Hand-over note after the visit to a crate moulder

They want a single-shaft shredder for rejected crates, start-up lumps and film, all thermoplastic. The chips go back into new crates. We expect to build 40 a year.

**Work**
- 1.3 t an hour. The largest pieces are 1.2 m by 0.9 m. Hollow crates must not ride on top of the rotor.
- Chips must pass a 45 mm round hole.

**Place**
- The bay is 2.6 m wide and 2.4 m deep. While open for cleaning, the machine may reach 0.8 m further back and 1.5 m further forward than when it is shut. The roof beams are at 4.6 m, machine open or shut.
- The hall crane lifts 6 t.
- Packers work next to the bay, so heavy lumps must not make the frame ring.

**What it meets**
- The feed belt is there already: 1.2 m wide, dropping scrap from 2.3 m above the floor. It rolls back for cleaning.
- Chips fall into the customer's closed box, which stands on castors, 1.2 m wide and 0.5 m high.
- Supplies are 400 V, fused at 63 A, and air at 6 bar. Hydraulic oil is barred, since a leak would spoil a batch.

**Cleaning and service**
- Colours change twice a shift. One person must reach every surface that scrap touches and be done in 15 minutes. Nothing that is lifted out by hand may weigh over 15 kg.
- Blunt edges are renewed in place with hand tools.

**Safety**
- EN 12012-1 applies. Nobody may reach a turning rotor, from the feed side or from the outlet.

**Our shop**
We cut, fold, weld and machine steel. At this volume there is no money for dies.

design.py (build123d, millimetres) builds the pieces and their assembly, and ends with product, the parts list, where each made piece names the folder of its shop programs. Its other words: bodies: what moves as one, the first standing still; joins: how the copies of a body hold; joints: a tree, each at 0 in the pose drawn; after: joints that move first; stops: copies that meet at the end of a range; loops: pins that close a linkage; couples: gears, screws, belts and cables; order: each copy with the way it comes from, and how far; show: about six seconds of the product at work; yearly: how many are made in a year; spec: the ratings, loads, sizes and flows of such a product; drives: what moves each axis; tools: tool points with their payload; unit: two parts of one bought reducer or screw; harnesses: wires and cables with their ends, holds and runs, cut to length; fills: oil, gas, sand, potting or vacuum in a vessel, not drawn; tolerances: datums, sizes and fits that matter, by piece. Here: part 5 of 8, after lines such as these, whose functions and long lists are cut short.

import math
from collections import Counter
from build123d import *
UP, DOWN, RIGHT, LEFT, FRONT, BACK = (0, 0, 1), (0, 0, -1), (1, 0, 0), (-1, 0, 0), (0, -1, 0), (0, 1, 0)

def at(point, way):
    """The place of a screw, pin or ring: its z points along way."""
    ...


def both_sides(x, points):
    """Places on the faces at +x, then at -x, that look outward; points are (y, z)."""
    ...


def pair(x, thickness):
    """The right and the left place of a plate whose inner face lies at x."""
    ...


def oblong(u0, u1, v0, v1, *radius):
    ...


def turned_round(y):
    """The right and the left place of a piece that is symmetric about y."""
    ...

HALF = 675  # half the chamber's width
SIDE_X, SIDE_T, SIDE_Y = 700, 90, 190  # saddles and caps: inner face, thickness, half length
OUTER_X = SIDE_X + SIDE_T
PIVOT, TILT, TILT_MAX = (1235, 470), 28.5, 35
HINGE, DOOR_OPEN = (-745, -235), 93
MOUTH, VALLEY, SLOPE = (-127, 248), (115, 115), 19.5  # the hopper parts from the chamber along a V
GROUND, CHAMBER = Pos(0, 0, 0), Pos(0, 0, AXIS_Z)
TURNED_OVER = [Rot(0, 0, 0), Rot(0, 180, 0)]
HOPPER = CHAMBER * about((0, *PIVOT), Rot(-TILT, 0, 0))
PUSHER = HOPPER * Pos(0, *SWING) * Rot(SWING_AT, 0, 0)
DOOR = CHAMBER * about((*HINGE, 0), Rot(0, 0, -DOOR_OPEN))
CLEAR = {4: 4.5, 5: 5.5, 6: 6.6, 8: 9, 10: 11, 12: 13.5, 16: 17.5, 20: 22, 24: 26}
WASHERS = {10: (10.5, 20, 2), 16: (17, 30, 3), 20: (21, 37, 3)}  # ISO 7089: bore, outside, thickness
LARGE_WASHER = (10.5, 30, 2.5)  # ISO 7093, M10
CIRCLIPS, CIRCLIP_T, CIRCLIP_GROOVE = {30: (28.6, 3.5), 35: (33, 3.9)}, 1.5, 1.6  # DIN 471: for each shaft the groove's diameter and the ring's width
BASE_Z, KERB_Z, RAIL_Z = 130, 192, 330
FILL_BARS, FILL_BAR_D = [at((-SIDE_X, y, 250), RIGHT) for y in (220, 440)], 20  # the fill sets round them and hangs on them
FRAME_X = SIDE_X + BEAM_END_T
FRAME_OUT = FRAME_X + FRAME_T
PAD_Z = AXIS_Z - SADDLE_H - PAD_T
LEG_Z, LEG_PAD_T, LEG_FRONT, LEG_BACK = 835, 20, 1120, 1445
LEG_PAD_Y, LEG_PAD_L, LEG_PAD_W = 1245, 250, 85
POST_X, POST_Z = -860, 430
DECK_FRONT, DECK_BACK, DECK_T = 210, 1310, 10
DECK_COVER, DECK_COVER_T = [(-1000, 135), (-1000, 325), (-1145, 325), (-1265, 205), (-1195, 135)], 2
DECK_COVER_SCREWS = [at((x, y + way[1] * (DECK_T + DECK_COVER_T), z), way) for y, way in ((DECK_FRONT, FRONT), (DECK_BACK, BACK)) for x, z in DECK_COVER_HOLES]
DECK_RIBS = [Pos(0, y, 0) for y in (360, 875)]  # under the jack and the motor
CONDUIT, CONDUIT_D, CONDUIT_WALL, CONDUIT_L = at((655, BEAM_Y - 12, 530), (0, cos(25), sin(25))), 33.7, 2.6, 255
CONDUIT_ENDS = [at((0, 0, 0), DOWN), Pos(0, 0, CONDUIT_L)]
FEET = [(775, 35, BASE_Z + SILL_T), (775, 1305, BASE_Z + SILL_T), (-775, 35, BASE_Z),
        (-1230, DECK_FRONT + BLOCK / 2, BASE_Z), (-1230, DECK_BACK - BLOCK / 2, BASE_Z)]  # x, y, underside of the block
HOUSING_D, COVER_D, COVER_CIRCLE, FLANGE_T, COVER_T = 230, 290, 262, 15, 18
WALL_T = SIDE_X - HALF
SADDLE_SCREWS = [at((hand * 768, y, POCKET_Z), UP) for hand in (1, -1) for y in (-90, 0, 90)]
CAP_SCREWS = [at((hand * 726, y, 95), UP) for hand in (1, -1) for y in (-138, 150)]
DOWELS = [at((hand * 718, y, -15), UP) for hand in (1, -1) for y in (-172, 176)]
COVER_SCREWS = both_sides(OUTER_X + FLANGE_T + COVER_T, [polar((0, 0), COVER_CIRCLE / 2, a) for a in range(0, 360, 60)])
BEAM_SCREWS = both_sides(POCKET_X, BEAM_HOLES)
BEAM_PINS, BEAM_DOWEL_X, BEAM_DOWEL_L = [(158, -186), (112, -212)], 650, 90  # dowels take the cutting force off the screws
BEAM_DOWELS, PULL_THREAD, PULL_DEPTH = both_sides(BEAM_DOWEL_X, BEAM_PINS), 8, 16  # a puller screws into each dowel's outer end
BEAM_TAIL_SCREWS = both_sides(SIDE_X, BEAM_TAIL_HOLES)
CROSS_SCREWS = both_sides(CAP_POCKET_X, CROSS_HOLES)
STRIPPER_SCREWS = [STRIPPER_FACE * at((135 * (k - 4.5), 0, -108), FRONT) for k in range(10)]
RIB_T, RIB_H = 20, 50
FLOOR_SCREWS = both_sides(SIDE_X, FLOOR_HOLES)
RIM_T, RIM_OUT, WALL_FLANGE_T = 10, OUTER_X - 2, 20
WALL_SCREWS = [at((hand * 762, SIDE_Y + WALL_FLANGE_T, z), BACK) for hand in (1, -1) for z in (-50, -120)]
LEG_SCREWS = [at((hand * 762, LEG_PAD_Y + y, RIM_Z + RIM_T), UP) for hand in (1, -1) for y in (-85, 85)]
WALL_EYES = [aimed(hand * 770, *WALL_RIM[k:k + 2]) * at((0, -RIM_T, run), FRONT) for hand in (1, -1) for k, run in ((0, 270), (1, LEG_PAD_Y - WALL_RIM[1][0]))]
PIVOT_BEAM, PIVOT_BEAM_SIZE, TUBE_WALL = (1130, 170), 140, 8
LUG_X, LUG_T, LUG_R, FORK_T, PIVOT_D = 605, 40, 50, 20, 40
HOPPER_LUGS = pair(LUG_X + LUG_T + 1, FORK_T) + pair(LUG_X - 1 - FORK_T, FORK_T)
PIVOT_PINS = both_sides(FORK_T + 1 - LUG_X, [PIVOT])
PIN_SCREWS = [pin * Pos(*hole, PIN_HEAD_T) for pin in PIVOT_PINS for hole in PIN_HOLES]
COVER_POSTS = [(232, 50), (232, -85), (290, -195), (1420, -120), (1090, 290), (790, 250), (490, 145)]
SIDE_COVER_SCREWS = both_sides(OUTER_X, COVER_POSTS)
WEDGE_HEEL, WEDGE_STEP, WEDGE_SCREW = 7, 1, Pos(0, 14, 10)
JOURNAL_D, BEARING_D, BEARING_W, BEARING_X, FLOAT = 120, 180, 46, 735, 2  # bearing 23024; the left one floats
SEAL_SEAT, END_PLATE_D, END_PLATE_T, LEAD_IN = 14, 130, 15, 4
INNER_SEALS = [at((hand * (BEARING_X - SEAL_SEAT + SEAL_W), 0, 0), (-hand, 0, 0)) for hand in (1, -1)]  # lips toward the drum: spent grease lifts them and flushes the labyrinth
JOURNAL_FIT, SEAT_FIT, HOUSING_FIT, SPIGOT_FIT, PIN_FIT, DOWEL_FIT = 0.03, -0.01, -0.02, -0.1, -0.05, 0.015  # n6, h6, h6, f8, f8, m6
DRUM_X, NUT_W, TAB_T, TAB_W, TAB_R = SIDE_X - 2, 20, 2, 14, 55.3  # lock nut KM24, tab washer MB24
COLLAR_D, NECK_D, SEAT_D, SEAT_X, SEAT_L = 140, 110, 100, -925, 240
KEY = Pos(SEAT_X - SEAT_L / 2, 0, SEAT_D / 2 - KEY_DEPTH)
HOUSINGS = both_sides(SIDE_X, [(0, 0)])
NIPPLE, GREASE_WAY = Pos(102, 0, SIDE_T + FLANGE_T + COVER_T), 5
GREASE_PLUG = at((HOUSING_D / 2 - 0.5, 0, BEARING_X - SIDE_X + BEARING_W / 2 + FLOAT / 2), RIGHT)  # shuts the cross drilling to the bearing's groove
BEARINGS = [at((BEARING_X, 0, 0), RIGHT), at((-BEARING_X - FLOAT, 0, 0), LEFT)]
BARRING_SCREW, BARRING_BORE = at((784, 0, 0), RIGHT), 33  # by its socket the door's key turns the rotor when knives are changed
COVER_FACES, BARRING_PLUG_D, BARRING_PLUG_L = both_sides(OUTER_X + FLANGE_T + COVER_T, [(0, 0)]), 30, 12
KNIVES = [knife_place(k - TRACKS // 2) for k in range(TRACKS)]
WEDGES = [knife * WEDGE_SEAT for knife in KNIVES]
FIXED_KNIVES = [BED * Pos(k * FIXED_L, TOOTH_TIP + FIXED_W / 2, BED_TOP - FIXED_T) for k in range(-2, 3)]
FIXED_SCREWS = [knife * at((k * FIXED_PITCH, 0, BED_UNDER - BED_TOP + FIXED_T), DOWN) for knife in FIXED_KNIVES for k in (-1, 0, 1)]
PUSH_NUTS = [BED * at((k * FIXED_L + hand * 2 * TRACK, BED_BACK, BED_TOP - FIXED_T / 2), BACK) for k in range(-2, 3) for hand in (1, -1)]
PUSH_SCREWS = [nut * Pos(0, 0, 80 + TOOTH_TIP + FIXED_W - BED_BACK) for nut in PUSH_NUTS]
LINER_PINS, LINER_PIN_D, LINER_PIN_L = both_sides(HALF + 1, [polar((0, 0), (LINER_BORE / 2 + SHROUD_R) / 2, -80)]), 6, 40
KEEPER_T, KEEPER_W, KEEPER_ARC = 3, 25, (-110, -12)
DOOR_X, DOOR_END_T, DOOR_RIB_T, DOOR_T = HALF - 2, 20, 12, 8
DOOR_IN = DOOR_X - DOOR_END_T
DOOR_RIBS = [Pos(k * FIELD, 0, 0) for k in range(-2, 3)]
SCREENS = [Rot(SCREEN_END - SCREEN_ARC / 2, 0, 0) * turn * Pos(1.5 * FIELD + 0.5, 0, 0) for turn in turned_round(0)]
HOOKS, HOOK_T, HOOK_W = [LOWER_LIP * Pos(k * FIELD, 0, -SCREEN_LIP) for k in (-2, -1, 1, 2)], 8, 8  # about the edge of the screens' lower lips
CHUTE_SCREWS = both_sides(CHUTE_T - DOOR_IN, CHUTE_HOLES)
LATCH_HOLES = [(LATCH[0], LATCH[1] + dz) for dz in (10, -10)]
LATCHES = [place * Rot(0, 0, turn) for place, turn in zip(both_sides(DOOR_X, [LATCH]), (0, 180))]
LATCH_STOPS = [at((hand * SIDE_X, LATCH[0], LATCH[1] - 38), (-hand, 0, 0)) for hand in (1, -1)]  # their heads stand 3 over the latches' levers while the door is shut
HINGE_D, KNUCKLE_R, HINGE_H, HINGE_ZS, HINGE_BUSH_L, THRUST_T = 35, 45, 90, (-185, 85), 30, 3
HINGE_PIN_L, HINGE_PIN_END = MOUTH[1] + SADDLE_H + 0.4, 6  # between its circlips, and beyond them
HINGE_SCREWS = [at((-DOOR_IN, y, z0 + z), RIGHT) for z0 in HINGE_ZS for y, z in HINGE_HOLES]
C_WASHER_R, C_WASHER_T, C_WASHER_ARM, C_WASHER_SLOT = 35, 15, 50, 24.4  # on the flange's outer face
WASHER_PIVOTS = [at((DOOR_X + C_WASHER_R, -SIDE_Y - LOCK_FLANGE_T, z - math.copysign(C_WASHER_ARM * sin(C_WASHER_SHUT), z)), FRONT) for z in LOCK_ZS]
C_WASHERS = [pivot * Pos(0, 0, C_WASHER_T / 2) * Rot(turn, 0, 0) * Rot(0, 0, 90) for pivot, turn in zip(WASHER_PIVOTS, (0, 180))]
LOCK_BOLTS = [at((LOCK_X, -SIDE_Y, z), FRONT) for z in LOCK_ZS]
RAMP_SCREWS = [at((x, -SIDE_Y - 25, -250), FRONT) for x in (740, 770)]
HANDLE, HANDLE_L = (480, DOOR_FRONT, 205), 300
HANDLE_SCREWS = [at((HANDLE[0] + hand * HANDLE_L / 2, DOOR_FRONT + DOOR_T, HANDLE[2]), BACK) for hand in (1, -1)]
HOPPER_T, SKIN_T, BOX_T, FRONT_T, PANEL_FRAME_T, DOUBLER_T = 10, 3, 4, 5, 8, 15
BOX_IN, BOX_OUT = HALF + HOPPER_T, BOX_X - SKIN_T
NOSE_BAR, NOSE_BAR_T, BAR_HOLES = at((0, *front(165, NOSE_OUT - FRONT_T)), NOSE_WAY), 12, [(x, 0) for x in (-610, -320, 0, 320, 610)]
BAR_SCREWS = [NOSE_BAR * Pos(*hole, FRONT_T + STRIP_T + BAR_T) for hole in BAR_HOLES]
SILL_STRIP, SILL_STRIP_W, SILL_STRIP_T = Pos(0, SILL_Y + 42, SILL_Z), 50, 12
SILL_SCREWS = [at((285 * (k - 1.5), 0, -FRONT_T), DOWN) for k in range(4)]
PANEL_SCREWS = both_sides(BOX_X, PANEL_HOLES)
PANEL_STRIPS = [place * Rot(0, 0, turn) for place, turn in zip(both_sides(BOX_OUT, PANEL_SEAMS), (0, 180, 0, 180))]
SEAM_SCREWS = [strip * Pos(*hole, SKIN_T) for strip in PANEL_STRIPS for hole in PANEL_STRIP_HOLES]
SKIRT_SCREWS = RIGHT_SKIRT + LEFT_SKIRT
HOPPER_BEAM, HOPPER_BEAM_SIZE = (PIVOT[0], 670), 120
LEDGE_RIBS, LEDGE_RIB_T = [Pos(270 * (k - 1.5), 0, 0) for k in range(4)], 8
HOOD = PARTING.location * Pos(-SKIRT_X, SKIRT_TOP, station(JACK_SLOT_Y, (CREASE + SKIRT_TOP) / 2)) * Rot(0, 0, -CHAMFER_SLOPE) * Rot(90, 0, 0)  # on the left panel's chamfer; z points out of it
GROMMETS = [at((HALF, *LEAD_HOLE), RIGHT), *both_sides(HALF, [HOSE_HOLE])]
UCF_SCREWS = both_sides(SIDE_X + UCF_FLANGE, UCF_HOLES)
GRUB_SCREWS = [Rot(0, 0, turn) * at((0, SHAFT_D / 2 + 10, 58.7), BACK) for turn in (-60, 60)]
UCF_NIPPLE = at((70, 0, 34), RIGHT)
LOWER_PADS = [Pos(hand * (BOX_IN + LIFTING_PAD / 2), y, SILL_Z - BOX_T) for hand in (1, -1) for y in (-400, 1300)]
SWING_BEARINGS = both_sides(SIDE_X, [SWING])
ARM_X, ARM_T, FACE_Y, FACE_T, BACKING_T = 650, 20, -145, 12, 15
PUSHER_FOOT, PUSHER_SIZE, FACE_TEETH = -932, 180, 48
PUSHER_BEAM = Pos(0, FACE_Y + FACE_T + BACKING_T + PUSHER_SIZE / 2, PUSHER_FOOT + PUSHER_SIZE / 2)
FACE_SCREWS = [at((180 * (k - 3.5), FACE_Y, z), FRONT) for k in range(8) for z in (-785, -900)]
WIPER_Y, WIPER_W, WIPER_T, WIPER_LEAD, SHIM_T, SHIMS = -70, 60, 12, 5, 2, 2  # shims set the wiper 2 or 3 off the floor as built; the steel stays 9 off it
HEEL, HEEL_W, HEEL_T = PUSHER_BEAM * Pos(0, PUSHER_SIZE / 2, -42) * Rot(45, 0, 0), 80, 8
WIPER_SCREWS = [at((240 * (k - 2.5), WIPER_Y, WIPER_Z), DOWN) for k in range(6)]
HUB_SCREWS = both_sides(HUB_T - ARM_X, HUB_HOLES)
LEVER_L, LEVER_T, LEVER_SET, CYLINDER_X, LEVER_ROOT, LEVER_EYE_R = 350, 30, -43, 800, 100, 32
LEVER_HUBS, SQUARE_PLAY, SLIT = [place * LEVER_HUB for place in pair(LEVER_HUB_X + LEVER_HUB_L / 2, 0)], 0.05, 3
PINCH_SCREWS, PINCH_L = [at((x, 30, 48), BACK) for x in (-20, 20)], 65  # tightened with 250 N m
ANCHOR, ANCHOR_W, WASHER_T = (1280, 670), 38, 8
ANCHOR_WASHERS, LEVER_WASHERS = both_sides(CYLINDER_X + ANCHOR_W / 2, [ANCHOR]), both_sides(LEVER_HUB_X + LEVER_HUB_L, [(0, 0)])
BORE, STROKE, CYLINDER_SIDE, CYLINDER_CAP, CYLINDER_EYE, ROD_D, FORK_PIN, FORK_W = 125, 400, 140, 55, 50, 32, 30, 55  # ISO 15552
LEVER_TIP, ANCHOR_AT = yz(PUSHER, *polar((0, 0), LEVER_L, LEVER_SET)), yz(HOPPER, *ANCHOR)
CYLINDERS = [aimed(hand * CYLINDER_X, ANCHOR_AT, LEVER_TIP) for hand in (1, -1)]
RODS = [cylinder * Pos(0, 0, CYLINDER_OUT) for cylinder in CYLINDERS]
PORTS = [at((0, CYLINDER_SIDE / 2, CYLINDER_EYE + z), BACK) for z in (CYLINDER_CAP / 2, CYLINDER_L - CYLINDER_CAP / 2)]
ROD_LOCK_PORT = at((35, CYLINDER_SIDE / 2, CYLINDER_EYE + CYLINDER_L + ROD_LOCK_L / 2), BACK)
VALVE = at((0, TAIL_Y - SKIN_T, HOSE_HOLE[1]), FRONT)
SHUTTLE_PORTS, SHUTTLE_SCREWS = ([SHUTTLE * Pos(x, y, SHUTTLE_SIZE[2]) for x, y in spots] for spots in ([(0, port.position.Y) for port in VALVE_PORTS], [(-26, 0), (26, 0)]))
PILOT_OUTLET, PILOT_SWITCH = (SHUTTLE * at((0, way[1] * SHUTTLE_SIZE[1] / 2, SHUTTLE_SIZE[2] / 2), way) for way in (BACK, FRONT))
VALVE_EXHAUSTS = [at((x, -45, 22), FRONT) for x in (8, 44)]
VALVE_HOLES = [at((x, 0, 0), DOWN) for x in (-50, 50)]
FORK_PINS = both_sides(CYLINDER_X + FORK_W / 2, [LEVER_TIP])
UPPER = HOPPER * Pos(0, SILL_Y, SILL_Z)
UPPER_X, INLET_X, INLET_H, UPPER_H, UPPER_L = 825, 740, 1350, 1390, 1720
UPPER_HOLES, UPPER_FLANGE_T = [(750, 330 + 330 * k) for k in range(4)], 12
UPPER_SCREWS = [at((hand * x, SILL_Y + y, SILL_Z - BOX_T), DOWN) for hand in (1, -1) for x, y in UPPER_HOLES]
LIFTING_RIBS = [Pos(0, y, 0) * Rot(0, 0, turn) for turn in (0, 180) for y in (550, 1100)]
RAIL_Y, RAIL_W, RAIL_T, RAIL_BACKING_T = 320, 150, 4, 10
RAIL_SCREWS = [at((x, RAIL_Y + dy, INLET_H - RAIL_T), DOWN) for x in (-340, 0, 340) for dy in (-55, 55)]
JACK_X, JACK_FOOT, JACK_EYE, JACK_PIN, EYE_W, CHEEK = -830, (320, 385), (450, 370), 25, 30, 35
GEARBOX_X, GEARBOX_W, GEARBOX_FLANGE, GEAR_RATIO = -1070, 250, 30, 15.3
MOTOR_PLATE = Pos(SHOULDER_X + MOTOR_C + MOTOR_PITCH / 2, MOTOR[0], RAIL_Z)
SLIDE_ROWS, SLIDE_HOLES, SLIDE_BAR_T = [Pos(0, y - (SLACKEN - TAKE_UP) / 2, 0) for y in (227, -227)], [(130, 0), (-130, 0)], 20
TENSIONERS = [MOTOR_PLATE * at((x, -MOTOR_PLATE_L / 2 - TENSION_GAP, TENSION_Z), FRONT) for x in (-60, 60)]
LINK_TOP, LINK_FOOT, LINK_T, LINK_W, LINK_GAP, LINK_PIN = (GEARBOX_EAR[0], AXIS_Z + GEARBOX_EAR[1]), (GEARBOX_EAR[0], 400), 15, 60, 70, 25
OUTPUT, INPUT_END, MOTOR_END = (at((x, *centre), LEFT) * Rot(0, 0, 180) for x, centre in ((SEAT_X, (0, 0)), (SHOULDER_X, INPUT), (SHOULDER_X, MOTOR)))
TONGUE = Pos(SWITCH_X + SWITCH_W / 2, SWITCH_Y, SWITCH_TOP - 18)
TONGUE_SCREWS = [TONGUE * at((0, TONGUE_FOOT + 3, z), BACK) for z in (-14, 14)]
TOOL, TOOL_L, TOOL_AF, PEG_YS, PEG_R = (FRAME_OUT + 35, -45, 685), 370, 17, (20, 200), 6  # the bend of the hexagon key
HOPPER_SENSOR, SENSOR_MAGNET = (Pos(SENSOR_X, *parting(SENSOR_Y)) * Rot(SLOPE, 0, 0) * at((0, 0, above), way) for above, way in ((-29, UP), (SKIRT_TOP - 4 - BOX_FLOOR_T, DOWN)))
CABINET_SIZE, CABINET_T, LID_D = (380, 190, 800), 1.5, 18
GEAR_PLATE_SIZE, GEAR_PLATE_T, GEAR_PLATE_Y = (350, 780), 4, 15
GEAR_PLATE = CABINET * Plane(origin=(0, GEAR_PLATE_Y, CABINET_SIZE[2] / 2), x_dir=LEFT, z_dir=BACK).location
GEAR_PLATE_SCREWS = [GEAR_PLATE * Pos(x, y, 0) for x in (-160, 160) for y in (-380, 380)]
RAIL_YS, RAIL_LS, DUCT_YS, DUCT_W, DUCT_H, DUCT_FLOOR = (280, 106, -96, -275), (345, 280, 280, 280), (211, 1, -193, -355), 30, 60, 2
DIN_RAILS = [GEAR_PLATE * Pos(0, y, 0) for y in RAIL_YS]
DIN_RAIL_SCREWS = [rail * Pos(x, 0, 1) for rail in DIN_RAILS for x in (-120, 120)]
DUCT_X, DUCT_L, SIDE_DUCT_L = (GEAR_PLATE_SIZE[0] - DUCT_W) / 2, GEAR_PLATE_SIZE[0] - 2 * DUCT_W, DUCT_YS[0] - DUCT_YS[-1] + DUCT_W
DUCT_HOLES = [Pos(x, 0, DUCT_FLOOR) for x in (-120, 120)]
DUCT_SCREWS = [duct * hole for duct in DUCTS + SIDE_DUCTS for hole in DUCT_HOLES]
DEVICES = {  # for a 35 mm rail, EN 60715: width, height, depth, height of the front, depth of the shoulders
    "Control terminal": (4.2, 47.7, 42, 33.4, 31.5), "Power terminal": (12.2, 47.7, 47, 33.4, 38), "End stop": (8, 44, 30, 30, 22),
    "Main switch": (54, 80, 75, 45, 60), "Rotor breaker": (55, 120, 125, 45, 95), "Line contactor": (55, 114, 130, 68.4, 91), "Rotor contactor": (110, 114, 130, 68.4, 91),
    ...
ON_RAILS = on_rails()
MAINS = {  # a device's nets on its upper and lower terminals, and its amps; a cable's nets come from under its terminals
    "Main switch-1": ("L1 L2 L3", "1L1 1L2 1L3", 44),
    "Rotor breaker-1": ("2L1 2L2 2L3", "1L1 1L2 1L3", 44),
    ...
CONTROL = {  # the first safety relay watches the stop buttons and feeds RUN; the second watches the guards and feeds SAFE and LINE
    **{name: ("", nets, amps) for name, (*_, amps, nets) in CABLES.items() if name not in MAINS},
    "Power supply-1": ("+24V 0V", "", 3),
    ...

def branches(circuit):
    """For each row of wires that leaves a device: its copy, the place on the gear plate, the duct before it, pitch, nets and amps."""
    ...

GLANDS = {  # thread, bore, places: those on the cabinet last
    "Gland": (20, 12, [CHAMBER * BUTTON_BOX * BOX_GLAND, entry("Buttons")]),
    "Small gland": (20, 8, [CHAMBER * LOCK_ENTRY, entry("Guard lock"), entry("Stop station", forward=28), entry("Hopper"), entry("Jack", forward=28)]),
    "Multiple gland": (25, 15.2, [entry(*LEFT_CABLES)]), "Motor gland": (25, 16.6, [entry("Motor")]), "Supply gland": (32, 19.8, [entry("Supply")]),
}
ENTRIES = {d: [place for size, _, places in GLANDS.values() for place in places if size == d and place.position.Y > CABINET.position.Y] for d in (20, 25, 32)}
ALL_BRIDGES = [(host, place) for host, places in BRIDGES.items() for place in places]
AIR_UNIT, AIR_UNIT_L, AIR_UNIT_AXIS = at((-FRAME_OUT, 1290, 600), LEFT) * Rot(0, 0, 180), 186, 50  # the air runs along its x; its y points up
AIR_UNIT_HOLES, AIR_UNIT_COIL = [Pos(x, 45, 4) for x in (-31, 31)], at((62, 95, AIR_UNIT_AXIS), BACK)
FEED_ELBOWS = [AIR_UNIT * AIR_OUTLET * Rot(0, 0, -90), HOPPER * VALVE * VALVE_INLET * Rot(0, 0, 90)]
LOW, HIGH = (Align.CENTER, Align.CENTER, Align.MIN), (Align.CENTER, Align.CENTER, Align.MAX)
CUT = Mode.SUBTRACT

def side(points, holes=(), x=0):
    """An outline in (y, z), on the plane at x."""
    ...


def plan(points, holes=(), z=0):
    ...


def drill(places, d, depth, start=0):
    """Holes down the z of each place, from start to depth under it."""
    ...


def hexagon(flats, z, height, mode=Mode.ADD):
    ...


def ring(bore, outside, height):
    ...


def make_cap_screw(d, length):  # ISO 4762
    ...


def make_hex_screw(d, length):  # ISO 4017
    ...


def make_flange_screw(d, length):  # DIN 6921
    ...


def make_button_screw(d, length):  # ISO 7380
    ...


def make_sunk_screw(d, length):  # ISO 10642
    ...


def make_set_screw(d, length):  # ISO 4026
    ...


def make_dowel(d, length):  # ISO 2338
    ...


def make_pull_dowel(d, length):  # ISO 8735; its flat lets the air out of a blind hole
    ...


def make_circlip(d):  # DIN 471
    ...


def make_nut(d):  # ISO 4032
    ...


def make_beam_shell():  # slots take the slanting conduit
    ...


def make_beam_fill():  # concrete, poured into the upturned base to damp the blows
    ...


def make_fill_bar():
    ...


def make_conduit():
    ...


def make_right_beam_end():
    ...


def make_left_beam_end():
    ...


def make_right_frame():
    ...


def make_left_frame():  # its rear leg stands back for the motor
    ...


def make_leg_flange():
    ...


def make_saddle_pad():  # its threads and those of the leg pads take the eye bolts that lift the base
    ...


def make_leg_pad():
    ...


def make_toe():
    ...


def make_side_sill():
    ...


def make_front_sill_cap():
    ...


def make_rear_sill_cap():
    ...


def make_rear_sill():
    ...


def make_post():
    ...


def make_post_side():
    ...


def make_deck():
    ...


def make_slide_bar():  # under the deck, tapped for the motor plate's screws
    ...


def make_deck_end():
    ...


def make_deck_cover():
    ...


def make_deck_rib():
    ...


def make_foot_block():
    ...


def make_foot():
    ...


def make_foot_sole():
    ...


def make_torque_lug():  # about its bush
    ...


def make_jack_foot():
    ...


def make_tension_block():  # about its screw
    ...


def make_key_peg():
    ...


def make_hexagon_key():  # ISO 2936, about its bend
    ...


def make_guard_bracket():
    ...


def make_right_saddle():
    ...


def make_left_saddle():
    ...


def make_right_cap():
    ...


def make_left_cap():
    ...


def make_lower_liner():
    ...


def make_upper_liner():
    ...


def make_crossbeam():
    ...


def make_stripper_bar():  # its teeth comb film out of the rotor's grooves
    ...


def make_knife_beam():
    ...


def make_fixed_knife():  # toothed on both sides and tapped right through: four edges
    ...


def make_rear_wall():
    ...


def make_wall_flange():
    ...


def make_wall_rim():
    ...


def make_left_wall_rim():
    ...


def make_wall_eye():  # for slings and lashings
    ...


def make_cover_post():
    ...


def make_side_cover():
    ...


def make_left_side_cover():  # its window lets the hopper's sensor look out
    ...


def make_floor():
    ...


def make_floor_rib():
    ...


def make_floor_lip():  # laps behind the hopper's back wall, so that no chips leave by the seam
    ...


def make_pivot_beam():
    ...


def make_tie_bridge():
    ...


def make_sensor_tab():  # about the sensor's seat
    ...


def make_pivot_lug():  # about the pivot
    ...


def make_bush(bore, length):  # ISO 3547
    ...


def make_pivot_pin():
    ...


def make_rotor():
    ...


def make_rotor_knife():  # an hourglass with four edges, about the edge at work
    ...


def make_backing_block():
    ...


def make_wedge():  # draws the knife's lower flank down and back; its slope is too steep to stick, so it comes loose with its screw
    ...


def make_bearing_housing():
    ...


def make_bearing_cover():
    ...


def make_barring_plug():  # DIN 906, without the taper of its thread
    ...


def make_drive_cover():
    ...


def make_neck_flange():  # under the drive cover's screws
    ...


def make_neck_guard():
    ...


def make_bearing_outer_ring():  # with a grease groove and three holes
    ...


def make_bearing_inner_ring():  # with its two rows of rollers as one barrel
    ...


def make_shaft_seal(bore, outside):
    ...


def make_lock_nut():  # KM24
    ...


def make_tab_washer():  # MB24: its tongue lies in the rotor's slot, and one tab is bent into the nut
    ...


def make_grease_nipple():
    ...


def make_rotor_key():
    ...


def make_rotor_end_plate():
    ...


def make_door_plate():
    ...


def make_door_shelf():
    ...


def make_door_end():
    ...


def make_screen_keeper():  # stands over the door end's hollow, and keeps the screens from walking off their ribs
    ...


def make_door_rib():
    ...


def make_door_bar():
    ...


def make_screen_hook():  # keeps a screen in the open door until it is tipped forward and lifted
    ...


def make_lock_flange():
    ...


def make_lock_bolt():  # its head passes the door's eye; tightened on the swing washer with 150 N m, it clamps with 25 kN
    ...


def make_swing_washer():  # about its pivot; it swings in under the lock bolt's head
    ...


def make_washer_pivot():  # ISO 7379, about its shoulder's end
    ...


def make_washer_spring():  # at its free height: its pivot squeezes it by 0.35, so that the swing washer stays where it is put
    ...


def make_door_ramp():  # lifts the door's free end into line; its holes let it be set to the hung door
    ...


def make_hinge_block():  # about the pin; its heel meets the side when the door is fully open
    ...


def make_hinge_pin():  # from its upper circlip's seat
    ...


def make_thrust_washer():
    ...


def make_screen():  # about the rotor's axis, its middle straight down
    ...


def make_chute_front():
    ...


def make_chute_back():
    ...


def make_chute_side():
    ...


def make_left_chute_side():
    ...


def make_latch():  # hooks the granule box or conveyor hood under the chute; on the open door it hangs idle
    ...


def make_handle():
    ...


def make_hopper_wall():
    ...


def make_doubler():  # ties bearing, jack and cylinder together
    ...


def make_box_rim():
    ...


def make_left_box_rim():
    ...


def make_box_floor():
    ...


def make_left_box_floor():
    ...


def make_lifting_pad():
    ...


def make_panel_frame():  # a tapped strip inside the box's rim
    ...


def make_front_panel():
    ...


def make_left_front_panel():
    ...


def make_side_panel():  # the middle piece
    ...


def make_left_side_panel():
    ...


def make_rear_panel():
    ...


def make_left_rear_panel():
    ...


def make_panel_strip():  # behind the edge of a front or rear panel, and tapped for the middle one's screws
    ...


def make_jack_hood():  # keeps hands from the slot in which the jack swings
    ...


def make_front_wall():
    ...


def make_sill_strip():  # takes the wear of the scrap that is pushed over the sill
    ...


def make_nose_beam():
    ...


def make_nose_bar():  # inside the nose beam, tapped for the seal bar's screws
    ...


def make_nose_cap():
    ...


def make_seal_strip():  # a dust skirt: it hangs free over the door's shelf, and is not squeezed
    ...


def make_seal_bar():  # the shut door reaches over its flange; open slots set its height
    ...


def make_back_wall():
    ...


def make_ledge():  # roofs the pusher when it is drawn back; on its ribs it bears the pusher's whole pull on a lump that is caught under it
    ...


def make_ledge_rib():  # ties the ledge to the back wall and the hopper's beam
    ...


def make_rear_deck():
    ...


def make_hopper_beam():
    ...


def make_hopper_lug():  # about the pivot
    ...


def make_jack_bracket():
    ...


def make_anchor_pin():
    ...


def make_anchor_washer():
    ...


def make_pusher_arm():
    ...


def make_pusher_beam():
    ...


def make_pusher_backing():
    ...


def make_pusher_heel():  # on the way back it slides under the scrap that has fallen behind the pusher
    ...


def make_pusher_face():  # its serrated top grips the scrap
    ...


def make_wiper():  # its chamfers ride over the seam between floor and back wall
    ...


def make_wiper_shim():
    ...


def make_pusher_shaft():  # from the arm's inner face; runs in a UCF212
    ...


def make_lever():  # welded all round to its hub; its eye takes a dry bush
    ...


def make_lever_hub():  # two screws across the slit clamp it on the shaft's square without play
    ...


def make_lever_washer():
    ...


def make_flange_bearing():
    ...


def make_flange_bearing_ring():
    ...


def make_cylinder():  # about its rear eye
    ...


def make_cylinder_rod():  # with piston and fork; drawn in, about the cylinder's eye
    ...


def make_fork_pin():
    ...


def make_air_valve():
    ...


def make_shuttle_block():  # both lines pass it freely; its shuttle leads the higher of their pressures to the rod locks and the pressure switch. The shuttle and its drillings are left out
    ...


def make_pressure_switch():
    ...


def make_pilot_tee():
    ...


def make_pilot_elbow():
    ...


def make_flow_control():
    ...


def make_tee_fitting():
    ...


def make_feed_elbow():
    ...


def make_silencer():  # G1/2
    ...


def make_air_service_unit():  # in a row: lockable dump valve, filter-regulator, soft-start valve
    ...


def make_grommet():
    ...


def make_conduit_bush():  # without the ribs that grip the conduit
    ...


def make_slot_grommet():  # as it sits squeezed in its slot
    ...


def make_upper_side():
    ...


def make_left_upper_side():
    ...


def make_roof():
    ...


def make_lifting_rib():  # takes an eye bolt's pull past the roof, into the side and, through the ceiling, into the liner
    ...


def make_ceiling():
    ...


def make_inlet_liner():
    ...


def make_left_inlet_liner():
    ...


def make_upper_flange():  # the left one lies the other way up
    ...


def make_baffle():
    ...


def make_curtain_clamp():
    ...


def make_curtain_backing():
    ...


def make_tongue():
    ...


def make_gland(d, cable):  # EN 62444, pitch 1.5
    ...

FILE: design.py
def make_main_switch_handle():
    with BuildPart() as part:
        extrude(plan(oblong(-33, 33, -33, 33, 5)), 8)
        Cylinder(27, 20, align=LOW)
        Cylinder(11, 14, align=HIGH)
        extrude(plan(oblong(-30, 30, -6, 6, 3), z=8), 32)
        extrude(plan(oblong(-3.1, 3.1, -3.1, 3.1), z=6), -20, mode=CUT)
    return part.part


def make_gland_nut(d):
    with BuildPart() as part:
        hexagon(d + 6, 0, 6)
        Hole(d / 2)
    return part.part


def make_gear_plate():
    with BuildPart() as part:
        with BuildSketch():
            RectangleRounded(*GEAR_PLATE_SIZE, 5)
        extrude(amount=-GEAR_PLATE_T)
        drill([GEAR_PLATE.inverse() * screw for screw in GEAR_PLATE_SCREWS], CLEAR[8], GEAR_PLATE_T)
        drill([GEAR_PLATE.inverse() * screw for screw in DIN_RAIL_SCREWS + DUCT_SCREWS], 4, GEAR_PLATE_T + DUCT_FLOOR)
    return part.part


def make_din_rail(length):  # EN 60715, 35 x 7.5
    half = [(13.5, 0), (13.5, 6.5), (17.5, 6.5), (17.5, 7.5), (12.5, 7.5), (12.5, 1)]
    with BuildPart() as part:
        extrude(side([(hand * y, z) for hand in (1, -1) for y, z in half[::hand]]), length / 2, both=True)
        drill([DIN_RAILS[0].inverse() * screw for screw in DIN_RAIL_SCREWS[:2]], CLEAR[4], 1)
    return part.part


def make_duct(length, gaps):  # gaps (x, side): fingers that are broken out for a bundle
    w, top = DUCT_W / 2, DUCT_H - 1.2
    half = [(w, 0), (w, top - 5), (w - 1.7, top - 5), (w - 1.7, top - 2), (w - 1.1, top - 2), (w - 1.7, top), (w - 3, top), (w - 3, top - 7), (w - 1.5, top - 7), (w - 1.5, DUCT_FLOOR)]
    fingers = [place for place in GridLocations(15, DUCT_W, int(length / 15), 2) if all(abs(place.position.X - x) > 13.5 or place.position.Y * hand < 0 for x, hand in gaps)]
    with BuildPart() as part:
        extrude(side([(hand * y, z) for hand in (1, -1) for y, z in half[::hand]]), length / 2, both=True)
        with BuildSketch(Plane.XY.offset(8)):
            Rectangle(length, DUCT_W)
            with Locations(*fingers):
                Rectangle(7, 8, mode=CUT)
        extrude(amount=DUCT_H, mode=CUT)
        drill(DUCT_HOLES, CLEAR[4], DUCT_FLOOR)
    return part.part


def make_cross_duct(k):
    return make_duct(DUCT_L, [(place.position.X, place.position.Y - DUCT_YS[k]) for _, place, duct, *_ in [*branches(MAINS).values(), *branches(CONTROL).values()] if duct == k])


def make_side_duct():
    return make_duct(SIDE_DUCT_L, [(y - (DUCT_YS[0] + DUCT_YS[-1]) / 2 + shift, hand) for y in DUCT_YS for shift in (-6, 6) for hand in (1, -1)])


def make_duct_cover(length):
    w, top = DUCT_W / 2, DUCT_H - 1.2
    half = [(w, DUCT_H), (w, top - 4.5), (w - 1, top - 4.5), (w - 1.6, top - 2), (w - 1, top - 2), (w - 1, top)]
    with BuildPart() as part:
        extrude(side([(hand * y, z) for hand in (1, -1) for y, z in half[::hand]]), length / 2, both=True)
    return part.part


def make_rail_device(width, height, depth, front_height, shoulder):  # sprung catches snap over a rail 35 x 7.5, EN 60715
    lip = 5.5
    catch = [(16, lip), (16, 16), (17.6, 16), (17.6, lip - 1.1), (16.9, lip - 1.1), (17.8, 0), (19, 0), (19, 16), (20, 16), (20, 0)]
    half = [*catch, (height / 2, 0), (height / 2, shoulder + lip), (front_height / 2, shoulder + lip), (front_height / 2, depth + lip)]
    with BuildPart() as part:
        extrude(side([(hand * y, z) for hand in (1, -1) for y, z in half[::hand]]), width / 2, both=True)
        with Locations(*[(0, hand * height / 2, 0.55 * shoulder + lip) for hand in (1, -1)]):
            Box(min(width, 18) / 2, 16, 8, mode=CUT)
    return part.part


def placed(frame, places, piece):
    return [frame * place * piece for place in places]


def on_washers(places, washer):
    return [place * Pos(0, 0, washer[2]) for place in places]


def railed(name):
    return placed(GEAR_PLATE, [place for device, place in ON_RAILS.values() if device == name], make_rail_device(*DEVICES[name]))


def glands(name):
    d, bore, places = GLANDS[name]
    return placed(GROUND, places, make_gland(d, bore))


def gland_nuts(d):
    return placed(GROUND, [place * at((0, 0, -CABINET_T), DOWN) for place in ENTRIES[d]], make_gland_nut(d))


if __name__ == "__main__":
    sheet_screw, small_screw = make_button_screw(8, 16), make_button_screw(4, 10)

    assembly = Compound(children=[
        GROUND * make_beam_shell(),  # Beam shell-1
        GROUND * make_beam_fill(),  # Beam fill-1
        *placed(GROUND, FILL_BARS, make_fill_bar()),  # Fill bar
        CONDUIT * make_conduit(),  # Conduit-1
        *placed(CONDUIT, CONDUIT_ENDS, make_conduit_bush()),  # Conduit bush
        Pos(SIDE_X, 0, 0) * make_right_beam_end(),  # Right beam end-1
        Pos(-FRAME_X, 0, 0) * make_left_beam_end(),  # Left beam end-1
        Pos(FRAME_X, 0, 0) * make_right_frame(),  # Right frame-1
        Pos(FRAME_X, 0, 0) * make_slot_grommet(),  # Slot grommet-1
        Pos(-FRAME_OUT, 0, 0) * make_left_frame(),  # Left frame-1
        GROUND * make_leg_flange(),  # Leg flange-1
        *placed(Pos(0, 0, PAD_Z), turned_round(0), make_saddle_pad()),  # Saddle pad
        *placed(Pos(0, 0, LEG_Z), turned_round(LEG_PAD_Y), make_leg_pad()),  # Leg pad
        GROUND * make_toe(),  # Toe-1
        GROUND * make_side_sill(),  # Side sill-1
        GROUND * make_front_sill_cap(),  # Front sill cap-1
        GROUND * make_rear_sill_cap(),  # Rear sill cap-1
        GROUND * make_rear_sill(),  # Rear sill-1
        GROUND * make_post(),  # Post-1
        Pos(POST_X - DECK_T, 0, 0) * make_post_side(),  # Post side-1
        GROUND * make_deck(),  # Deck-1
        *placed(GROUND, [Pos(0, DECK_FRONT, 0), Pos(0, DECK_BACK + DECK_T, 0)], make_deck_end()),  # Deck end
        *placed(GROUND, [Pos(0, DECK_FRONT - DECK_T, 0), Pos(0, DECK_BACK + DECK_T + DECK_COVER_T, 0)], make_deck_cover()),  # Deck cover
        *placed(GROUND, DECK_COVER_SCREWS, make_button_screw(8, 12)),  # Deck cover screw
        *placed(GROUND, DECK_RIBS, make_deck_rib()),  # Deck rib
        *placed(MOTOR_PLATE * Pos(0, 0, -DECK_T), SLIDE_ROWS, make_slide_bar()),  # Slide bar
        *placed(GROUND, [Pos(*foot) for foot in FEET], make_foot_block()),  # Foot block
        *placed(GROUND, [Pos(x, y, 0) for x, y, _ in FEET], make_foot()),  # Foot
        *placed(GROUND, [Pos(x, y, 0) for x, y, _ in FEET], make_foot_sole()),  # Foot sole
        *placed(GROUND, [at((x, y, BASE_Z), DOWN) for x, y, _ in FEET], make_nut(24)),  # Foot nut
        Pos(GEARBOX_X, *LINK_FOOT) * make_torque_lug(),  # Torque lug-1
        Pos(JACK_X, *JACK_FOOT) * make_jack_foot(),  # Jack foot-1
        *placed(GROUND, TENSIONERS, make_tension_block()),  # Tension block
        GROUND * make_guard_bracket(),  # Guard bracket-1
        *placed(GROUND, [at((FRAME_OUT, y, TOOL[2] - TOOL_AF / 2 - PEG_R), RIGHT) for y in PEG_YS], make_key_peg()),  # Key peg
        Pos(*TOOL) * make_hexagon_key(),  # Hexagon key-1

        CHAMBER * make_right_saddle(),  # Right saddle-1
        CHAMBER * make_left_saddle(),  # Left saddle-1
        *placed(CHAMBER, SADDLE_SCREWS, make_hex_screw(20, 50)),  # Saddle screw
        *placed(CHAMBER, LATCH_STOPS, make_cap_screw(8, 16)),  # Latch stop screw
        CHAMBER * make_right_cap(),  # Right cap-1
        CHAMBER * make_left_cap(),  # Left cap-1
        *placed(CHAMBER, CAP_SCREWS, make_cap_screw(20, 130)),  # Cap screw
        *placed(CHAMBER, DOWELS, make_dowel(12, 30)),  # Dowel
        *placed(CHAMBER, pair(HALF, WALL_T), make_lower_liner()),  # Lower liner
        *placed(CHAMBER, LINER_PINS, make_dowel(LINER_PIN_D, LINER_PIN_L)),  # Liner pin
        *placed(CHAMBER, pair(HALF, WALL_T), make_upper_liner()),  # Upper liner
        CHAMBER * make_crossbeam(),  # Crossbeam-1
        *placed(CHAMBER, CROSS_SCREWS, make_cap_screw(16, 130)),  # Crossbeam screw
        CHAMBER * make_stripper_bar(),  # Stripper bar-1
        *placed(CHAMBER, STRIPPER_SCREWS, make_sunk_screw(12, 35)),  # Stripper screw
        CHAMBER * make_knife_beam(),  # Knife beam-1
        *placed(CHAMBER, BEAM_SCREWS, make_cap_screw(20, 100)),  # Beam screw
        *placed(CHAMBER, BEAM_DOWELS, make_pull_dowel(16 + DOWEL_FIT, BEAM_DOWEL_L)),  # Beam dowel
        *placed(CHAMBER, BEAM_TAIL_SCREWS, make_cap_screw(20, 60)),  # Beam tail screw
        *placed(CHAMBER, FIXED_KNIVES, make_fixed_knife()),  # Fixed knife
        *placed(CHAMBER, FIXED_SCREWS, make_flange_screw(16, 140)),  # Fixed knife screw
        *placed(CHAMBER, PUSH_SCREWS, make_hex_screw(12, 80)),  # Push screw
        *placed(CHAMBER, PUSH_NUTS, make_nut(12)),  # Push nut
        *placed(CHAMBER, pair(HALF, WALL_T), make_rear_wall()),  # Rear wall
        *placed(CHAMBER, turned_round(SIDE_Y + WALL_FLANGE_T / 2), make_wall_flange()),  # Wall flange
        CHAMBER * make_wall_rim(),  # Wall rim-1
        CHAMBER * make_left_wall_rim(),  # Left wall rim-1
        *placed(CHAMBER, WALL_EYES, make_wall_eye()),  # Wall eye
        *placed(CHAMBER, WALL_SCREWS, make_cap_screw(16, 45)),  # Wall screw
        *placed(CHAMBER, LEG_SCREWS, make_hex_screw(16, 30)),  # Leg screw
        *placed(CHAMBER, both_sides(SIDE_X, COVER_POSTS), make_cover_post()),  # Cover post
        CHAMBER * make_side_cover(),  # Side cover-1
        CHAMBER * make_left_side_cover(),  # Left side cover-1
        *placed(CHAMBER, SIDE_COVER_SCREWS, sheet_screw),  # Side cover screw
        CHAMBER * make_floor(),  # Floor-1
        *placed(CHAMBER, pair(HALF - RIB_T, RIB_T), make_floor_rib()),  # Floor rib
        CHAMBER * make_floor_lip(),  # Floor lip-1
        *placed(CHAMBER, FLOOR_SCREWS, make_cap_screw(12, 45)),  # Floor screw
        CHAMBER * Pos(0, *PIVOT_BEAM) * make_pivot_beam(),  # Pivot beam-1
        *placed(GROUND, [place for _, place in ALL_BRIDGES], make_tie_bridge()),  # Tie bridge
        CHAMBER * HOPPER_SENSOR * make_sensor_tab(),  # Sensor tab-1
        *placed(CHAMBER * Pos(0, *PIVOT), pair(LUG_X, LUG_T), make_pivot_lug()),  # Pivot lug
        *placed(CHAMBER, both_sides(LUG_X, [PIVOT]), make_bush(PIVOT_D, LUG_T)),  # Pivot bush

        CHAMBER * make_rotor(),  # Rotor-1
        *placed(CHAMBER, KNIVES, make_rotor_knife()),  # Rotor knife
        *placed(CHAMBER, KNIVES, make_backing_block()),  # Backing block
        *placed(CHAMBER, WEDGES, make_wedge()),  # Wedge
        *placed(CHAMBER, [wedge * WEDGE_SCREW for wedge in WEDGES], make_cap_screw(12, 30)),  # Wedge screw
        *placed(CHAMBER, HOUSINGS, make_bearing_housing()),  # Bearing housing
        *placed(CHAMBER, INNER_SEALS, make_shaft_seal(COLLAR_D, 170)),  # Inner seal
        *placed(CHAMBER, BEARINGS, make_bearing_outer_ring()),  # Bearing outer ring
        *placed(CHAMBER, BEARINGS, make_bearing_inner_ring()),  # Bearing inner ring
        *placed(CHAMBER, [bearing * Pos(0, 0, BEARING_W) * Rot(0, 0, turn) for bearing, turn in zip(BEARINGS, (0, 180))], make_tab_washer()),  # Tab washer
        *placed(CHAMBER, [bearing * Pos(0, 0, BEARING_W + TAB_T) for bearing in BEARINGS], make_lock_nut()),  # Lock nut
        CHAMBER * HOUSINGS[0] * make_bearing_cover(),  # Bearing cover-1
        CHAMBER * HOUSINGS[1] * make_drive_cover(),  # Drive cover-1
        CHAMBER * at((-OUTER_X - FLANGE_T - COVER_T, 0, 0), RIGHT) * make_shaft_seal(NECK_D, 130),  # Outer seal-1
        CHAMBER * COVER_FACES[1] * make_neck_flange(),  # Neck flange-1
        CHAMBER * COVER_FACES[1] * Pos(0, 0, SKIN_T) * make_neck_guard(),  # Neck guard-1
        *placed(CHAMBER, COVER_SCREWS[:6] + [screw * Pos(0, 0, SKIN_T) for screw in COVER_SCREWS[6:]], make_cap_screw(12, 55)),  # Cover screw
        CHAMBER * BARRING_SCREW * make_cap_screw(20, 30),  # Barring screw-1
        CHAMBER * COVER_FACES[0] * make_barring_plug(),  # Barring plug-1
        *placed(CHAMBER, [housing * NIPPLE for housing in HOUSINGS], make_grease_nipple()),  # Grease nipple
        *placed(CHAMBER, [housing * GREASE_PLUG for housing in HOUSINGS], make_set_screw(6, 6)),  # Grease plug
        CHAMBER * KEY * make_rotor_key(),  # Rotor key-1
        CHAMBER * OUTPUT * Pos(0, 0, SEAT_L) * make_rotor_end_plate(),  # Rotor end plate-1
        CHAMBER * OUTPUT * Pos(0, 0, SEAT_L + END_PLATE_T) * make_hex_screw(24, 60),  # Rotor end screw-1

        DOOR * make_door_plate(),  # Door plate-1
        DOOR * make_door_shelf(),  # Door shelf-1
        *placed(DOOR, pair(DOOR_IN, DOOR_END_T), make_door_end()),  # Door end
        *placed(DOOR, pair(DOOR_X, KEEPER_T), make_screen_keeper()),  # Screen keeper
        *placed(DOOR, DOOR_RIBS, make_door_rib()),  # Door rib
        DOOR * make_door_bar(),  # Door bar-1
        *placed(DOOR, HOOKS, make_screen_hook()),  # Screen hook
        DOOR * make_lock_flange(),  # Lock flange-1
        *placed(DOOR, C_WASHERS, make_swing_washer()),  # Swing washer
        *placed(DOOR, [pivot * Pos(0, 0, C_WASHER_T) for pivot in WASHER_PIVOTS], make_washer_spring()),  # Washer spring
        *placed(DOOR, WASHER_PIVOTS, make_washer_pivot()),  # Washer pivot
        *placed(DOOR, SCREENS, make_screen()),  # Screen
        DOOR * make_chute_front(),  # Chute front-1
        DOOR * make_chute_back(),  # Chute back-1
        DOOR * make_chute_side(),  # Chute side-1
        DOOR * make_left_chute_side(),  # Left chute side-1
        *placed(DOOR, CHUTE_SCREWS, sheet_screw),  # Chute screw
        *placed(DOOR, LATCHES, make_latch()),  # Latch
        *placed(DOOR, both_sides(DOOR_X + 2, LATCH_HOLES), make_button_screw(5, 12)),  # Latch screw
        DOOR * at(HANDLE, FRONT) * make_handle(),  # Handle-1
        *placed(DOOR, HANDLE_SCREWS, make_cap_screw(8, 20)),  # Handle screw
        DOOR * TONGUE * make_tongue(),  # Tongue-1
        *placed(DOOR, TONGUE_SCREWS, small_screw),  # Tongue screw
        *placed(DOOR, [Pos(*HINGE, z) for z in HINGE_ZS], make_hinge_block()),  # Hinge block
        *placed(DOOR, [Pos(*HINGE, z + dz) for dz in (HINGE_H - HINGE_BUSH_L, 0) for z in HINGE_ZS], make_bush(HINGE_D, HINGE_BUSH_L)),  # Hinge bush
        *placed(DOOR, HINGE_SCREWS, make_cap_screw(16, 45)),  # Hinge screw
        *placed(CHAMBER, [Pos(*HINGE, z - THRUST_T) for z in HINGE_ZS], make_thrust_washer()),  # Thrust washer
        CHAMBER * Pos(*HINGE, MOUTH[1]) * make_hinge_pin(),  # Hinge pin-1
        *placed(CHAMBER, [Pos(*HINGE, MOUTH[1] - z) for z in (0, HINGE_PIN_L + CIRCLIP_T)], make_circlip(HINGE_D)),  # Hinge circlip
        *placed(CHAMBER, LOCK_BOLTS, make_lock_bolt()),  # Lock bolt
        CHAMBER * make_door_ramp(),  # Door ramp-1
        *placed(CHAMBER, RAMP_SCREWS, make_cap_screw(10, 40)),  # Ramp screw

        *placed(HOPPER, pair(HALF, HOPPER_T), make_hopper_wall()),  # Hopper wall
        *placed(HOPPER, pair(BOX_IN, DOUBLER_T), make_doubler()),  # Doubler
        HOPPER * make_box_rim(),  # Box rim-1
        HOPPER * make_left_box_rim(),  # Left box rim-1
        HOPPER * make_box_floor(),  # Box floor-1
        HOPPER * make_left_box_floor(),  # Left box floor-1
        *placed(HOPPER, pair(BOX_OUT - PANEL_FRAME_T, PANEL_FRAME_T), make_panel_frame()),  # Panel frame
        HOPPER * make_side_panel(),  # Side panel-1
        HOPPER * make_left_side_panel(),  # Left side panel-1
        HOPPER * make_front_panel(),  # Front panel-1
        HOPPER * make_left_front_panel(),  # Left front panel-1
        HOPPER * make_rear_panel(),  # Rear panel-1
        HOPPER * make_left_rear_panel(),  # Left rear panel-1
        *placed(HOPPER, PANEL_STRIPS, make_panel_strip()),  # Panel strip
        *placed(HOPPER, SEAM_SCREWS, make_button_screw(6, 10)),  # Seam screw
        HOPPER * HOOD * make_jack_hood(),  # Jack hood-1
        *placed(HOPPER, PANEL_SCREWS, make_button_screw(8, 12)),  # Panel screw
        *placed(HOPPER, SKIRT_SCREWS, make_button_screw(6, 10)),  # Skirt screw
        HOPPER * make_front_wall(),  # Front wall-1
        HOPPER * SILL_STRIP * make_sill_strip(),  # Sill strip-1
        *placed(HOPPER * SILL_STRIP, SILL_SCREWS, make_hex_screw(8, 16)),  # Sill screw
        HOPPER * make_nose_beam(),  # Nose beam-1
        HOPPER * NOSE_BAR * make_nose_bar(),  # Nose bar-1
        *placed(HOPPER, pair(HALF - FRONT_T, FRONT_T), make_nose_cap()),  # Nose cap
        HOPPER * make_seal_strip(),  # Seal strip-1
        HOPPER * make_seal_bar(),  # Seal bar-1
        *placed(HOPPER, BAR_SCREWS, ring(*WASHERS[10])),  # Seal bar washer
        *placed(HOPPER, on_washers(BAR_SCREWS, WASHERS[10]), make_hex_screw(10, 25)),  # Seal bar screw
        HOPPER * make_back_wall(),  # Back wall-1
        HOPPER * make_ledge(),  # Ledge-1
        *placed(HOPPER, LEDGE_RIBS, make_ledge_rib()),  # Ledge rib
        HOPPER * make_rear_deck(),  # Rear deck-1
        HOPPER * Pos(0, *HOPPER_BEAM) * make_hopper_beam(),  # Hopper beam-1
        *placed(HOPPER * Pos(0, *PIVOT), HOPPER_LUGS, make_hopper_lug()),  # Hopper lug
        *placed(HOPPER, PIVOT_PINS, make_pivot_pin()),  # Pivot pin
        *placed(HOPPER, PIN_SCREWS, make_cap_screw(8, 25)),  # Pivot pin screw
        HOPPER * Pos(JACK_X, *JACK_EYE) * make_jack_bracket(),  # Jack bracket-1
        *placed(HOPPER, both_sides(SIDE_X, [ANCHOR]), make_anchor_pin()),  # Anchor pin
        *placed(HOPPER, ANCHOR_WASHERS, make_anchor_washer()),  # Anchor washer
        *placed(HOPPER, [washer * Pos(0, 0, WASHER_T) for washer in ANCHOR_WASHERS], make_cap_screw(12, 30)),  # Anchor screw
        *placed(HOPPER, SWING_BEARINGS, make_flange_bearing()),  # Flange bearing
        *placed(HOPPER, SWING_BEARINGS, make_flange_bearing_ring()),  # Flange bearing ring
        *placed(HOPPER, [bearing * screw for bearing in SWING_BEARINGS for screw in GRUB_SCREWS], make_set_screw(10, 10)),  # Grub screw
        *placed(HOPPER, UCF_SCREWS, make_cap_screw(16, 45)),  # Flange bearing screw
        *placed(HOPPER, [bearing * UCF_NIPPLE for bearing in SWING_BEARINGS], make_grease_nipple()),  # Flange bearing nipple
        *placed(HOPPER, LOWER_PADS, make_lifting_pad()),  # Lifting pad

        UPPER * make_upper_side(),  # Upper side-1
        UPPER * make_left_upper_side(),  # Left upper side-1
        UPPER * make_inlet_liner(),  # Inlet liner-1
        UPPER * make_left_inlet_liner(),  # Left inlet liner-1
        UPPER * make_roof(),  # Roof-1
        *placed(UPPER, LIFTING_RIBS, make_lifting_rib()),  # Lifting rib
        UPPER * make_ceiling(),  # Ceiling-1
        UPPER * make_baffle(),  # Baffle-1
        *placed(UPPER * Pos(0, 0, UPPER_FLANGE_T / 2), TURNED_OVER, make_upper_flange()),  # Upper flange
        *placed(HOPPER, UPPER_SCREWS, make_hex_screw(10, 16)),  # Upper screw
        UPPER * Pos(0, RAIL_Y, INLET_H + SKIN_T) * make_curtain_backing(),  # Curtain backing-1
        UPPER * Pos(0, RAIL_Y, INLET_H - RAIL_T) * make_curtain_clamp(),  # Curtain clamp-1
        *placed(UPPER, RAIL_SCREWS, ring(*LARGE_WASHER)),  # Curtain washer
        *placed(UPPER, on_washers(RAIL_SCREWS, LARGE_WASHER), make_hex_screw(10, 20)),  # Curtain screw

        *placed(PUSHER, pair(ARM_X, ARM_T), make_pusher_arm()),  # Pusher arm
        PUSHER * PUSHER_BEAM * make_pusher_beam(),  # Pusher beam-1
        PUSHER * make_pusher_backing(),  # Pusher backing-1
        PUSHER * HEEL * make_pusher_heel(),  # Pusher heel-1
        PUSHER * make_pusher_face(),  # Pusher face-1
        *placed(PUSHER, FACE_SCREWS, make_sunk_screw(12, 25)),  # Face screw
        *placed(PUSHER, [Pos(0, WIPER_Y, PUSHER_FOOT - k * SHIM_T) for k in range(SHIMS)], make_wiper_shim()),  # Wiper shim
        PUSHER * make_wiper(),  # Wiper-1
        *placed(PUSHER, WIPER_SCREWS, make_sunk_screw(8, 25)),  # Wiper screw
        *placed(PUSHER, both_sides(ARM_X, [(0, 0)]), make_pusher_shaft()),  # Pusher shaft
        *placed(PUSHER, HUB_SCREWS, make_sunk_screw(16, 35)),  # Hub screw
        *placed(PUSHER, pair(CYLINDER_X, 0), make_lever()),  # Lever
        *placed(PUSHER, LEVER_HUBS, make_lever_hub()),  # Lever hub
        *placed(PUSHER, [hub * screw for hub in LEVER_HUBS for screw in PINCH_SCREWS], make_cap_screw(16, PINCH_L)),  # Pinch screw
        *placed(GROUND, both_sides(CYLINDER_X - LEVER_T / 2, [LEVER_TIP]), make_bush(FORK_PIN, LEVER_T)),  # Lever bush
        *placed(PUSHER, LEVER_WASHERS, make_lever_washer()),  # Lever washer
        *placed(PUSHER, [washer * Pos(0, 0, WASHER_T) for washer in LEVER_WASHERS], make_hex_screw(16, 35)),  # Lever screw
        *placed(GROUND, CYLINDERS, make_cylinder()),  # Cylinder
        *placed(GROUND, RODS, make_cylinder_rod()),  # Cylinder rod
        *placed(GROUND, FORK_PINS, make_fork_pin()),  # Fork pin
        *placed(GROUND, [pin * Pos(0, 0, -FORK_W - 1.75) for pin in FORK_PINS], make_circlip(FORK_PIN)),  # Circlip
        *placed(GROUND, [cylinder * port for cylinder in CYLINDERS for port in PORTS], make_flow_control()),  # Flow control
        HOPPER * VALVE * make_air_valve(),  # Air valve-1
        HOPPER * VALVE * make_shuttle_block(),  # Shuttle block-1

        *placed(HOPPER * VALVE, SHUTTLE_SCREWS, make_cap_screw(6, 55)),  # Shuttle block screw
        *placed(HOPPER * VALVE, SHUTTLE_PORTS, make_tee_fitting()),  # Tee fitting
        HOPPER * VALVE * PILOT_OUTLET * make_pilot_tee(),  # Pilot tee-1
        *placed(GROUND, [cylinder * ROD_LOCK_PORT for cylinder in CYLINDERS], make_pilot_elbow()),  # Pilot elbow
        HOPPER * VALVE * PILOT_SWITCH * make_pressure_switch(),  # Pressure switch-1
        *placed(HOPPER * VALVE, [hole * Pos(0, 0, SKIN_T) for hole in VALVE_HOLES], make_button_screw(6, 12)),  # Valve screw
        *placed(HOPPER * VALVE, VALVE_EXHAUSTS, make_silencer()),  # Silencer
        AIR_UNIT * make_air_service_unit(),  # Air service unit-1
        *placed(AIR_UNIT, AIR_UNIT_HOLES, make_cap_screw(6, 16)),  # Air unit screw
        *placed(GROUND, FEED_ELBOWS, make_feed_elbow()),  # Feed elbow
        *placed(HOPPER, GROMMETS, make_grommet()),  # Grommet
